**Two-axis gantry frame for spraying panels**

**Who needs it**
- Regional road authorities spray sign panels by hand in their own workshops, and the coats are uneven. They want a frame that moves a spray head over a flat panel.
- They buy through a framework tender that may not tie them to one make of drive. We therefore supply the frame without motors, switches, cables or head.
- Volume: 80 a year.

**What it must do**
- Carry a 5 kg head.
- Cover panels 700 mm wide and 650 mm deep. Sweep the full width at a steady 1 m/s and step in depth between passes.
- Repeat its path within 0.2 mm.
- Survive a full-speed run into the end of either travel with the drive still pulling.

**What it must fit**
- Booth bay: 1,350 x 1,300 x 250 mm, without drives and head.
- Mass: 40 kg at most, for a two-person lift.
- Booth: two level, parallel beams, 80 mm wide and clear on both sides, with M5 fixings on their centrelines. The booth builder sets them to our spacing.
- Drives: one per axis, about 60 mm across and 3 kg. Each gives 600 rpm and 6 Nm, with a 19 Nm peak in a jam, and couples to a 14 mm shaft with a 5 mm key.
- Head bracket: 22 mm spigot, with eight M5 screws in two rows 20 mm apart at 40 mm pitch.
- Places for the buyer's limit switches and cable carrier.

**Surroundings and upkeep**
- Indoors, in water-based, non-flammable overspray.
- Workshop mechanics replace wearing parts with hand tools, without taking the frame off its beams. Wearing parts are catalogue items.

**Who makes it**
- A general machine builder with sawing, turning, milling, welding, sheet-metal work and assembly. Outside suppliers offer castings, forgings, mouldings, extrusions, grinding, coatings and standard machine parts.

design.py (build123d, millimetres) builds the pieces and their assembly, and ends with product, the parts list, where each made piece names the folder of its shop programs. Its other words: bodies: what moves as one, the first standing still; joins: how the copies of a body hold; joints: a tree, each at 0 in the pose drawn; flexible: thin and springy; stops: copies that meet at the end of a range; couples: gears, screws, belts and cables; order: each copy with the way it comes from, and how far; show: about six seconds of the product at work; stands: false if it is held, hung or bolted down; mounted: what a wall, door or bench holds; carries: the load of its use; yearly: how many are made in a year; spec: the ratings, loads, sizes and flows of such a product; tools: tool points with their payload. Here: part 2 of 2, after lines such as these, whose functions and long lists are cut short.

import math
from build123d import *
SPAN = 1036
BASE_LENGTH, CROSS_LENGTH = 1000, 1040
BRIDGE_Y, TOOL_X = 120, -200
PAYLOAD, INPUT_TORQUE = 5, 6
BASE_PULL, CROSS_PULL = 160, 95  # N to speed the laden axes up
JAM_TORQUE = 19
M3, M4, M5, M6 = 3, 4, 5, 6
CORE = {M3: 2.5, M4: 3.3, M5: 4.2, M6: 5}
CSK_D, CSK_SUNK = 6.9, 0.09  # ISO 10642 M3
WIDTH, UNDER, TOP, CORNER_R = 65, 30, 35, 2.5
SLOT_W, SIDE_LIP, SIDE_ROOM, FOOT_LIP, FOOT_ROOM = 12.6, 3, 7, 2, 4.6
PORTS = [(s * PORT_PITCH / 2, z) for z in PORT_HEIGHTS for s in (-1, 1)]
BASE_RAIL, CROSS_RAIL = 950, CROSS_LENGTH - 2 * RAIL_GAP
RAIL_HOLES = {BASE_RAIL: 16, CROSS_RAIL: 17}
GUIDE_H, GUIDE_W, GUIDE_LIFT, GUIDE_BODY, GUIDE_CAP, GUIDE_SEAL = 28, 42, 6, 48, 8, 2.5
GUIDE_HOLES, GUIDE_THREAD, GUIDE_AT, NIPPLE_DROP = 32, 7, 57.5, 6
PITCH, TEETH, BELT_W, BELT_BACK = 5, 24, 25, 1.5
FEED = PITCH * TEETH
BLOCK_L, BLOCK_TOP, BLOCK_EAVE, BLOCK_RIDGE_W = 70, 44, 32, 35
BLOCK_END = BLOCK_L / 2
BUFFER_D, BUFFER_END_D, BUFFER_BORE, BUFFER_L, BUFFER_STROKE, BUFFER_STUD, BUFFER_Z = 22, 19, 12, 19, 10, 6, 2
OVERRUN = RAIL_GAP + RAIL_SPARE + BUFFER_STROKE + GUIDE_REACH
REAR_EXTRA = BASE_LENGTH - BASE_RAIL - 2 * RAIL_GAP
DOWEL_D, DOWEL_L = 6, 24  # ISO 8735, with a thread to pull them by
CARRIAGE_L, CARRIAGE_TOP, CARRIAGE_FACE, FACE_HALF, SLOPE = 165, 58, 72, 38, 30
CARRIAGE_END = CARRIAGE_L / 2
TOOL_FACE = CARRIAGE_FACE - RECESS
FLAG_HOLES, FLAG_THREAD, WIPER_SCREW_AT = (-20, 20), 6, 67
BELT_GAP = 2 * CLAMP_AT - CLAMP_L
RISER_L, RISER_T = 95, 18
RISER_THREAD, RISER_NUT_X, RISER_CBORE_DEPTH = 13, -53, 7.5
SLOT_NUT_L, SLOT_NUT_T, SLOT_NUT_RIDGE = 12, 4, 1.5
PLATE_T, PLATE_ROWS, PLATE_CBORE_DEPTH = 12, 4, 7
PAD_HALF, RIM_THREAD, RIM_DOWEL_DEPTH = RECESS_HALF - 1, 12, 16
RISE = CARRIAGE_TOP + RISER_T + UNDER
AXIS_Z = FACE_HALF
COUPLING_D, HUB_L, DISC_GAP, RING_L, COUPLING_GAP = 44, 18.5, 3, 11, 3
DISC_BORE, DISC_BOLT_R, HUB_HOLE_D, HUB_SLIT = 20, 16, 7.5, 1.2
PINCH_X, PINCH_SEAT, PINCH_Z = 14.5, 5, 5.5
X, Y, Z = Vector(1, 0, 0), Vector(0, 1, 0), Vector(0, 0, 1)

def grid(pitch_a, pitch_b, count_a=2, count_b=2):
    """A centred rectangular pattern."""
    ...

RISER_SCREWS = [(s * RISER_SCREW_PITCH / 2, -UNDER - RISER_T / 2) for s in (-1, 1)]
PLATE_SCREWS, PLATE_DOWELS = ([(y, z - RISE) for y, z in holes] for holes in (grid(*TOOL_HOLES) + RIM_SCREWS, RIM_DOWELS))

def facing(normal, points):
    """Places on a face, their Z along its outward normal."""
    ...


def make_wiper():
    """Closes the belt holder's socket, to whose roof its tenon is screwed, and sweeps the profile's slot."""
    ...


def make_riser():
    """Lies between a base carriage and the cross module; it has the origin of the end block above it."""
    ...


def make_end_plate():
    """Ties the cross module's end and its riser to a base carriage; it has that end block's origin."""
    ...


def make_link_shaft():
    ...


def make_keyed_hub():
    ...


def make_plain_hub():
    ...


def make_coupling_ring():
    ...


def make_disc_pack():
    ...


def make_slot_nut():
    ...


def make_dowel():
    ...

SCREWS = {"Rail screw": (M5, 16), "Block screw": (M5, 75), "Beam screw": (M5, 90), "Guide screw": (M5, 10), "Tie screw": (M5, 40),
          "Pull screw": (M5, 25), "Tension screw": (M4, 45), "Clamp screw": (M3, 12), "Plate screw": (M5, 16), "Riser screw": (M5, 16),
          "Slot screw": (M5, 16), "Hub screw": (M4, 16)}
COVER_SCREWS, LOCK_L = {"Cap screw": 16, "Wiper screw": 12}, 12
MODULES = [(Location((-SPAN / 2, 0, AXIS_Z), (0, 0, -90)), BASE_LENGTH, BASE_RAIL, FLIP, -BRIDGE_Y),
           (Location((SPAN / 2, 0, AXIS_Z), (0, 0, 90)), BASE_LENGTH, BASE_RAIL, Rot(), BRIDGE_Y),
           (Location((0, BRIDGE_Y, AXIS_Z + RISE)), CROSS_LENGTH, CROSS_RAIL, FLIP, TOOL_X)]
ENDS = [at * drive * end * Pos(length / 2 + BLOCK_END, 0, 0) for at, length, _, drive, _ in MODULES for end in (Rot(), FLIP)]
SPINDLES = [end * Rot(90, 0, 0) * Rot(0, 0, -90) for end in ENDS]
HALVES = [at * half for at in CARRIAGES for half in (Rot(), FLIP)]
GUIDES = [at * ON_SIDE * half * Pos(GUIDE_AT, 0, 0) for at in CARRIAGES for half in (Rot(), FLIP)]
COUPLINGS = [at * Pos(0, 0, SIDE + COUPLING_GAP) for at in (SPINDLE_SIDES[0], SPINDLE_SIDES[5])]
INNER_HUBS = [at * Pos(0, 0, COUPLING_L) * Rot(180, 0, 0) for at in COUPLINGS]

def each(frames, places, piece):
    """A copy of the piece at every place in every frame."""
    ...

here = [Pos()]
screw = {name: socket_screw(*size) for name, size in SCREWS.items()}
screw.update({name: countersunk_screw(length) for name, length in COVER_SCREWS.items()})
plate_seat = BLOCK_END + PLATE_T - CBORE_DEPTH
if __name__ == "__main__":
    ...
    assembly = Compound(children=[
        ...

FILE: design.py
        *each(HALVES, [Pos(CARRIAGE_END, 0, 0)], make_wiper()),  # Wiper
        *each(HALVES, [Pos(WIPER_SCREW_AT, 0, CARRIAGE_TOP - CSK_SUNK)], screw["Wiper screw"]),  # Wiper screw
        *each(ENDS[4:], here, make_riser()),  # Riser
        *each(ENDS[4:], facing(-Z, [(RISER_NUT_X, 0, FOOT_LIP - UNDER)]), make_slot_nut()),  # Slot nut
        *each(ENDS[4:], facing(-Z, [(RISER_NUT_X, 0, RISER_CBORE_DEPTH - RISER_T - UNDER)]), screw["Slot screw"]),  # Slot screw
        *each(ENDS[4:], here, make_end_plate()),  # End plate
        *each(ENDS[4:], facing(X, [(BLOCK_END + PLATE_T - PLATE_CBORE_DEPTH, y, z) for y, z in PORTS]), screw["Beam screw"]),  # Beam screw
        *each(ENDS[4:], facing(X, [(plate_seat, y, z) for y, z in RISER_SCREWS]), screw["Riser screw"]),  # Riser screw
        *each(ENDS[4:], facing(X, [(plate_seat, y, z) for y, z in PLATE_SCREWS]), screw["Plate screw"]),  # Plate screw
        *each(ENDS[4:], facing(X, [(BLOCK_END - RIM_DOWEL_DEPTH, y, z) for y, z in PLATE_DOWELS]), make_dowel()),  # Plate dowel
        SPINDLES[0] * Pos(0, 0, SPAN / 2) * make_link_shaft(),  # Link shaft-1
        *each(COUPLINGS, here, make_keyed_hub()),  # Keyed hub
        *each(INNER_HUBS, here, make_plain_hub()),  # Plain hub
        *each(COUPLINGS, [Pos(0, 0, HUB_L + DISC_GAP)], make_coupling_ring()),  # Coupling ring
        *each(COUPLINGS + INNER_HUBS, [Pos(0, 0, HUB_L + DISC_GAP / 2)], make_disc_pack()),  # Disc pack
        *each(COUPLINGS + INNER_HUBS, facing(Y, [(-PINCH_X, PINCH_SEAT, PINCH_Z)]), screw["Hub screw"]),  # Hub screw
    ])


# ---------------------------------------------------------------- product

SHAFTS = ["Drive shaft-1", "Idler axle-1", "Input shaft-1", "Idler axle-2", "Drive shaft-2", "Idler axle-3"]
STUB_KEYS = {0: ["Stub key-1"], 2: ["Stub key-2", "Stub key-3"], 4: ["Stub key-4"]}
GUIDE_PARTS = {"Ball block": 2, "Ball return": 4, "End seal": 4, "Grease nipple": 2}
CARRIAGE_PARTS = {**GUIDE_PARTS, "Guide screw": 8, "Belt holder": 1, "Tie screw": 2, "Pull screw": 1, "Striker dowel": 2, "Striker screw": 1,
                  "Belt anchor": 2, "Belt clamp": 2, "Clamp screw": 8, "Lock screw": 4, "Tension screw": 2, "Wiper": 2, "Wiper screw": 2}
CARRIAGE_NAMES = ["Base carriage-1", "Base carriage-2", "Carriage-1"]
TURNING_PARTS = {"Pulley": 1, "Pulley key": 1, "Shim ring": 2, "Bearing inner": 2}
HOUSING_PARTS = {"End block": 1, "Block cap": 1, "Cap screw": 1, "Centring sleeve": 2, "Buffer": 1, "Bearing outer": 2, "Circlip": 2}
POST_PARTS = {"Riser": 2, "Slot nut": 2, "Slot screw": 2, "End plate": 2, "Beam screw": 8, "Riser screw": 4, "Plate screw": 12, "Plate dowel": 4}
UP, DOWN = [0, 0, 1], [0, 0, -1]

BASE_RANGE = [OVERRUN - BASE_LENGTH / 2 - BRIDGE_Y, BASE_LENGTH / 2 - REAR_EXTRA - OVERRUN - BRIDGE_Y]
CROSS_RANGE = [OVERRUN - CROSS_LENGTH / 2 - TOOL_X, CROSS_LENGTH / 2 - OVERRUN - TOOL_X]


def copies(name, k, count=1):
    """The k-th set of count copies."""
    return [f"{name}-{k * count + i + 1}" for i in range(count)]


def kit(parts, k):
    return [copy for name, count in parts.items() for copy in copies(name, k, count)]


def long_piece(name, m):
    return f"Base {name}-{m + 1}" if m < 2 else f"Cross {name}-1"


def rail_row(name, m):
    return [f"{name}-{m * RAIL_HOLES[BASE_RAIL] + i + 1}" for i in range(RAIL_HOLES[MODULES[m][2]])]


def way(frame, direction):
    """A frame's direction in the product."""
    return [round(v) for v in (frame * Pos(direction)).position - frame.position]


def put(names, direction, travel):
    return {"put": names, "from": direction, "travel": travel}


def end_block_steps(e):
    """The shaft slides through the pulley with one bearing on it. The second bearing is pressed up to its shoulder by its inner ring,
    with the shaft's far end on the anvil. The outer rings slide in the bore, and have 0.4 of end float between the circlips."""
    out, radial, inward = [way(SPINDLES[e], s * Z) for s in (1, -1)], way(SPINDLES[e], X), way(ENDS[e], -X)
    shims, bearings, circlips = ([put(kit(parts, 2 * e + side), out[side], 70) for side in (0, 1)]
                                 for parts in ({"Shim ring": 1}, {"Bearing inner": 1, "Bearing outer": 1}, {"Circlip": 1}))
    steps = [{"put": copies("End block", e)}, put(copies("Centring sleeve", e, 2), inward, 10), put(copies("Pulley", e), DOWN, 60),
             {"group": f"spindle {e + 1}", "steps": [{"put": [SHAFTS[e]]}, put(copies("Pulley key", e), radial, 15), shims[0], bearings[0]]},
             put([f"@spindle {e + 1}"], out[0], 110), circlips[0], shims[1], bearings[1], circlips[1]]
    if e in STUB_KEYS:
        steps.append(put(STUB_KEYS[e], radial, 40))
    steps += [put(copies("Buffer", e), inward, 15), put(copies("Block cap", e), UP, 25), put(copies("Cap screw", e), way(ENDS[e], X), 25)]
    return {"group": f"end {e + 1}", "steps": steps}


def post_steps(p):
    """Riser and end plate at one end of the cross module. Beam and riser screws stay finger-tight, so that the plate can shift to its dowels."""
    out = way(ENDS[4 + p], X)
    return [put(copies("Riser", p), DOWN, 30), put(copies("End plate", p), out, 30), put(copies("Beam screw", p, 4), out, 100),
            put(copies("Riser screw", p, 2), out, 30), put(copies("Slot screw", p), DOWN, 30)]


def module_steps(m):
    """One module. For a new belt the idler's end block comes off, and the anchors and the striker slide out at that end."""
    at, length = MODULES[m][:2]
    along, front, back = [way(at, s * X) for s in (1, -1)], way(at, -Y), way(at, Y)
    steps = [{"put": [long_piece("profile", m)]}, put([long_piece("nut strip", m)], along[0], length + 10),
             put([long_piece("rail", m)], front, 30), put(rail_row("Rail screw", m), front, 30), put(rail_row("Rail plug", m), front, 10),
             *[put(kit({name: count // 2 for name, count in GUIDE_PARTS.items()}, 2 * m + side), along[side], length) for side in (0, 1)],
             put([long_piece("striker", m)], along[0], length), end_block_steps(2 * m), end_block_steps(2 * m + 1)]
    # The belt is pushed through the return void and round the pulleys of both loose end blocks. Each end is clamped on the bench,
    # in full view and flush with its clamp; then its anchor slides in on the ledges, and the end blocks close the profile.
    steps.append({"put": [long_piece("belt", m)], "in_place": "threaded"})
    for side in (0, 1):
        h = 2 * m + side
        steps += [{"group": f"anchor {h + 1}", "steps": [{"put": copies("Belt clamp", h)}, put(copies("Belt anchor", h), UP, 20),
                                                         put(copies("Clamp screw", h, 4), UP, 45)]},
                  put([f"@anchor {h + 1}"], along[side], length)]
    for e in (2 * m, 2 * m + 1):
        out = way(ENDS[e], X)
        if m == 2:
            steps.append(put(copies("Slot nut", e - 4), out, 40))
        steps.append(put([f"@end {e + 1}"], out, 90))
        steps += post_steps(e - 4) if m == 2 else [put(copies("Block screw", e, 4), out, 90)]
    # The holder comes to rest on the post, and the lead-ins draw their dowel holes into line
    steps += [put(copies("Belt holder", m), UP, 40), put(copies("Striker dowel", m, 2), back, 30), put(copies("Striker screw", m), back, 25),
              put([CARRIAGE_NAMES[m]], front, 50), put(copies("Guide screw", m, 8), front, 25), put(copies("Pull screw", m), front, 45)]
    # Each tension screw draws its anchor in by about 1.6 mm for 650 N; then the lock screws are tightened
    steps += [put(copies(name, 2 * m + side), along[side], 75) for name in ("Tie screw", "Tension screw") for side in (0, 1)]
    steps += [put(copies("Lock screw", m, 4), back, 25), *[put(copies("Wiper", 2 * m + side), along[side], 75) for side in (0, 1)]]
    return steps + [put(copies("Wiper screw", m, 2), UP, 20)]


def coupling(c):
    return kit({"Keyed hub": 1, "Plain hub": 1, "Coupling ring": 1}, c) + [f"Disc pack-{c + 1}", f"Disc pack-{c + 3}"]


def made(name, material, finish):
    return {name: {"folder": name.lower().replace(" ", "_"), "material": material, "finish": finish}}


def thread(d, start, end, male=False):
    return {"male": male, "d": d, "pitch": round(d - CORE[d], 1), "from": start, "to": end}


def hinge(name, on, e):
    return {"name": name, "type": "hinge", "on": on, "moves": name, "at": list(SPINDLES[e].position), "axis": [-1, 0, 0] if e < 4 else [0, 1, 0]}


def wound(travel):
    """The angle of an input that gives that travel."""
    return 360 * travel / FEED


def turning(e):
    return [SHAFTS[e], *kit(TURNING_PARTS, e), *STUB_KEYS.get(e, [])]


def sliding(m):
    return [CARRIAGE_NAMES[m], long_piece("striker", m), *kit(CARRIAGE_PARTS, m)]


def cut_belt(length):
    """The belt of a profile of that length, cut from the roll."""
    cut = 2 * (length + BLOCK_L) + FEED - BELT_GAP
    return {"bought": f"open-ended timing belt AT5 x {BELT_W}, polyurethane with steel cords, cut to {cut} mm ({cut // PITCH} teeth)",
            "material": "TPU", "finish": "#dcded4 plastic", "grams": round(0.085 * cut)}


ALLOY, EXTRUDED, ACETAL = "aluminium 6061-T6", "aluminium 6063-T6", "acetal (POM)"
ANODISED, BLUE = "anodised aluminium", "#1673c8 plastic"
GUIDE = "HIWIN EGH20CA linear guide with EGR20R rail"
COUPLING = "double-disc shaft coupling 44 x 54, clamp hubs 14 and 16, 9 Nm rated, 18 Nm peak"

product = {
    "name": "Two-axis belt gantry frame",
    "yearly": 80,
    "pieces": {
        **made("Base profile", EXTRUDED, ANODISED), **made("Cross profile", EXTRUDED, ANODISED),
        **made("Base nut strip", "mild steel S235", "zinc steel"), **made("Cross nut strip", "mild steel S235", "zinc steel"),
        **made("End block", ALLOY, ANODISED), **made("Block cap", ACETAL, BLUE),
        **made("Input shaft", "steel C45", "steel"), **made("Drive shaft", "steel C45", "steel"), **made("Idler axle", "steel C45", "steel"),
        **made("Base carriage", ALLOY, ANODISED), **made("Carriage", ALLOY, ANODISED), **made("Belt holder", ALLOY, ANODISED),
        **made("Base striker", ALLOY, "aluminium"), **made("Cross striker", ALLOY, "aluminium"),
        **made("Belt anchor", ALLOY, "aluminium"), **made("Belt clamp", ALLOY, "aluminium"), **made("Wiper", ACETAL, BLUE),
        **made("Riser", ALLOY, ANODISED), **made("End plate", ALLOY, ANODISED), **made("Link shaft", "steel C45", "chrome"),
        "Base rail": {"bought": GUIDE, "material": "steel", "finish": "steel", "grams": 1980},
        "Cross rail": {"bought": GUIDE, "material": "steel", "finish": "steel", "grams": 2150},
        "Ball block": {"bought": GUIDE, "material": "steel", "finish": "steel", "grams": 220,
                       "threads": [thread(M5, [x, y, GUIDE_H], [x, y, GUIDE_H - GUIDE_THREAD]) for x, y in grid(GUIDE_HOLES, GUIDE_HOLES)]},
        "Ball return": {"bought": GUIDE, "material": ACETAL, "finish": "#14603c plastic", "grams": 6},
        "End seal": {"bought": GUIDE, "material": "rubber NBR", "finish": "#b0161c plastic", "grams": 3},
        "Grease nipple": {"bought": GUIDE, "material": "steel", "finish": "zinc steel", "grams": 3},
        "Rail plug": {"bought": "HIWIN C5 rail hole plug", "material": ACETAL, "finish": "#14603c plastic", "grams": 0.2},
        # A sealed 6203-2RS with C3 clearance, drawn as two rings
        "Bearing inner": {"bought": "BEARING 6203"},
        "Bearing outer": {"bought": "BEARING 6203"},
        "Circlip": {"bought": "circlip DIN 472 40 x 1.75", "material": "spring steel", "finish": "blackened steel", "grams": 5, "flexible": True},
        "Pulley": {"bought": "timing pulley AT5, 24 teeth, for a 25 mm belt, two flanges, no hub, bore 22 H7 with keyway",
                   "material": "aluminium", "finish": "aluminium", "grams": 52},
        "Shim ring": {"bought": "shim ring DIN 988 22 x 30 x 1", "material": "steel", "finish": "steel", "grams": 2.5},
        "Pulley key": {"bought": "parallel key DIN 6885 A 6 x 6 x 18", "material": "steel C45", "finish": "steel", "grams": 5},
        "Stub key": {"bought": "parallel key DIN 6885 A 5 x 5 x 16", "material": "steel C45", "finish": "steel", "grams": 3},
        "Base belt": cut_belt(BASE_LENGTH),
        "Cross belt": cut_belt(CROSS_LENGTH),
        "Buffer": {"bought": "elastomer buffer ACE TUBUS TA22-10, 22 x 19, stroke 10, 11.5 J, with its M6 screw", "material": "TPE",
                   "finish": "black rubber", "grams": 8, "threads": [thread(M6, [0, 0, 0], [0, 0, -BUFFER_STUD], male=True)]},
        "Centring sleeve": {"bought": "centring sleeve 7 x 5.3 x 3", "material": "stainless steel 304", "finish": "steel", "grams": 0.4},
        # A coupling comes whole with its two hub screws, which are listed as screws of their own
        **{name: {"bought": COUPLING, "material": "aluminium", "finish": "aluminium", "grams": 60,
                  "threads": [thread(M4, [-PINCH_X, -HUB_SLIT / 2, PINCH_Z], [-PINCH_X, -14, PINCH_Z])]} for name in ("Keyed hub", "Plain hub")},
        "Coupling ring": {"bought": COUPLING, "material": "aluminium", "finish": "aluminium", "grams": 35},
        "Disc pack": {"bought": COUPLING, "material": "spring steel", "finish": "blackened steel", "grams": 16},
        "Slot nut": {"bought": "T-slot nut M5 with ridge, 12 x 12 x 5.5", "material": "steel", "finish": "zinc steel", "grams": 4.5,
                     "threads": [thread(M5, [0, 0, SLOT_NUT_RIDGE], [0, 0, -SLOT_NUT_T])]},
        **{name: {"bought": f"pull dowel pin ISO 8735 {DOWEL_D} m6 x {DOWEL_L}, hardened", "material": "steel", "finish": "steel", "grams": 4.6}
           for name in ("Striker dowel", "Plate dowel")},
        **{name: {"bought": f"ISO7380 M5x{LOCK_L}"} for name in ("Lock screw", "Striker screw")},
        **{name: {"bought": f"ISO10642 M3x{length}", "finish": "zinc steel"} for name, length in COVER_SCREWS.items()},
        **{name: {"bought": f"ISO4762 M{d}x{length}", "finish": "zinc steel"} for name, (d, length) in SCREWS.items()},
    },
    "bodies": {
        "frame": ["Base profile-1", "Base profile-2"],
        "bridge": [*sliding(0), *sliding(1), *kit(POST_PARTS, 0), *kit(HOUSING_PARTS, 4), *kit(HOUSING_PARTS, 5),
                   *[long_piece(name, 2) for name in ("profile", "nut strip", "rail", "belt")], *rail_row("Rail screw", 2), *rail_row("Rail plug", 2)],
        "tool carriage": sliding(2),
        "base input": [*turning(0), *turning(2), "Link shaft-1", *coupling(0), *coupling(1), *copies("Hub screw", 0, 4)],
        "left idler": turning(1),
        "right idler": turning(3),
        "cross input": turning(4),
        "cross idler": turning(5),
    },
    # Screws and studs in metal get medium threadlocker, which is not listed as a join
    "joins": [
        # Light drive fits (k6, P9): shoulders locate the inner rings, and pulleys and couplings shut the keys in
        *[[name, SHAFTS[e], "press"] for e in range(6) for name in kit({"Bearing inner": 2, "Pulley key": 1}, e)],
        *[[name, SHAFTS[e], "press"] for e, names in STUB_KEYS.items() for name in names],
        # Plugs are sold oversize, and are drawn at the size of their holes
        *[[plug, long_piece("rail", m), "press"] for m in range(3) for plug in rail_row("Rail plug", m)],
        *[[dowel, f"Belt holder-{m + 1}", "press"] for m in range(3) for dowel in copies("Striker dowel", m, 2)],
        *[[dowel, CARRIAGE_NAMES[p], "press"] for p in range(2) for dowel in copies("Plate dowel", p, 2)],
        *[[f"Keyed hub-{c + 1}", SHAFTS[2 * c], "clamp"] for c in range(2)],
        *[[f"Plain hub-{c + 1}", "Link shaft-1", "clamp"] for c in range(2)],
    ],
    "joints": [
        {"name": "base travel", "type": "slide", "on": "frame", "moves": "bridge", "at": list(GUIDES[2].position), "axis": [0, 1, 0], "range": BASE_RANGE},
        {"name": "cross travel", "type": "slide", "on": "bridge", "moves": "tool carriage", "at": list(GUIDES[4].position), "axis": [1, 0, 0],
         "range": CROSS_RANGE},
        {**hinge("base input", "frame", 2), "range": [wound(mm) for mm in BASE_RANGE]},
        {**hinge("cross input", "bridge", 4), "range": [wound(mm) for mm in CROSS_RANGE]},
        hinge("left idler", "frame", 1), hinge("right idler", "frame", 3), hinge("cross idler", "bridge", 5),
    ],
    "stops": [{"joint": joint, "at": at, "between": [long_piece("striker", e // 2), f"Buffer-{e + 1}"]}
              for e, (joint, at) in enumerate([("base travel", at) for at in BASE_RANGE[::-1] * 2] + [("cross travel", at) for at in CROSS_RANGE])],
    # Each input pulley draws its belt and the clamps on it, 120 mm a turn; the same belt turns the idler
    "couples": [
        *[{"follows": f"{axis} travel", "drive": f"{axis} input", "ratio": FEED / 360, "between": [f"Belt clamp-{clamp}", f"Pulley-{2 * m + 1}"],
           "belt": long_piece("belt", m)} for m, (axis, clamp) in enumerate([("base", 2), ("base", 3), ("cross", 6)])],
        *[{"follows": f"{idler} idler", "drive": f"{axis} input", "ratio": 1, "between": [f"Pulley-{2 * m + 2}", f"Pulley-{2 * m + 1}"],
           "belt": long_piece("belt", m)} for m, (axis, idler) in enumerate([("base", "left"), ("base", "right"), ("cross", "cross")])],
    ],
    "order": [
        *module_steps(0),
        # One plain hub stays slack until the bridge has been squared
        {"group": "link", "steps": [{"put": ["Link shaft-1"]}, put(coupling(0), [-1, 0, 0], 30), put(coupling(1), [1, 0, 0], 30),
                                    *[put(copies("Hub screw", k), way(at, Y), 40) for k, at in enumerate(COUPLINGS + INNER_HUBS)]]},
        put(["@link"], [1, 0, 0], 40),
        {"group": "right module", "steps": module_steps(1)}, put(["@right module"], [1, 0, 0], 60),
        {"group": "cross module", "steps": module_steps(2)}, {"put": ["@cross module"], "path": [[0, -130, 0], [0, 0, 130]]},
        # The right module is bolted down last, while the bridge is run from end to end and sets it parallel
        # Beam and riser screws are tightened before that, once the dowels are in and the risers rest on the carriages
        *[put(copies(name, p, count), way(ENDS[4 + p], X), 35) for p in range(2) for name, count in (("Plate dowel", 2), ("Plate screw", 6))],
    ],
    "show": [
        {"move": {"base input": wound(200), "cross input": wound(-200)}, "seconds": 0.6},
        {"move": {"cross input": wound(600)}, "seconds": 1.2},
        {"move": {"base input": wound(-150)}, "seconds": 0.6},
        {"move": {"cross input": wound(-200)}, "seconds": 1.2},
        {"move": {"base input": wound(-500)}, "seconds": 0.6},
        {"move": {"cross input": wound(600)}, "seconds": 1.2},
        {"move": {"base input": 0, "cross input": 0}, "seconds": 1.1},
    ],
    # Sold bare, so the frame has no drives: the buyer adds motors, limit switches, cables, and a guard over shaft and travel
    "tools": [{"on": "Carriage-1", "at": [TOOL_X, BRIDGE_Y - TOOL_FACE, AXIS_Z + RISE], "payload_kg": PAYLOAD}],
    "carries": [{"on": ["Carriage-1"], "newtons": 10 * PAYLOAD}],
    "stands": False,
    # The carriages reach 8 mm below the soles, so each base module lies on a beam of its own length and 80 mm wide at most
    # The buyer's hammer nuts in the bottom slots are not drawn
    "mounted": ["Base profile-1", "Base profile-2"],
    "spec": {"grams": 35300, "size": [CROSS_LENGTH + 2 * (BLOCK_L + PLATE_T), BASE_LENGTH + 2 * BLOCK_L, AXIS_Z + RISE + CARRIAGE_TOP],
             "work": [{"drive": f"{axis} input", "by": "motor", "out": f"{axis} travel", "travel": high - low, "newtons": pull, "rated": 1000 * INPUT_TORQUE}
                      for axis, (low, high), pull in (("base", BASE_RANGE, BASE_PULL), ("cross", CROSS_RANGE, CROSS_PULL))],
             "loads": [{"joint": name, "newton_metres": JAM_TORQUE} for name in ("base input", "cross input")]},
}
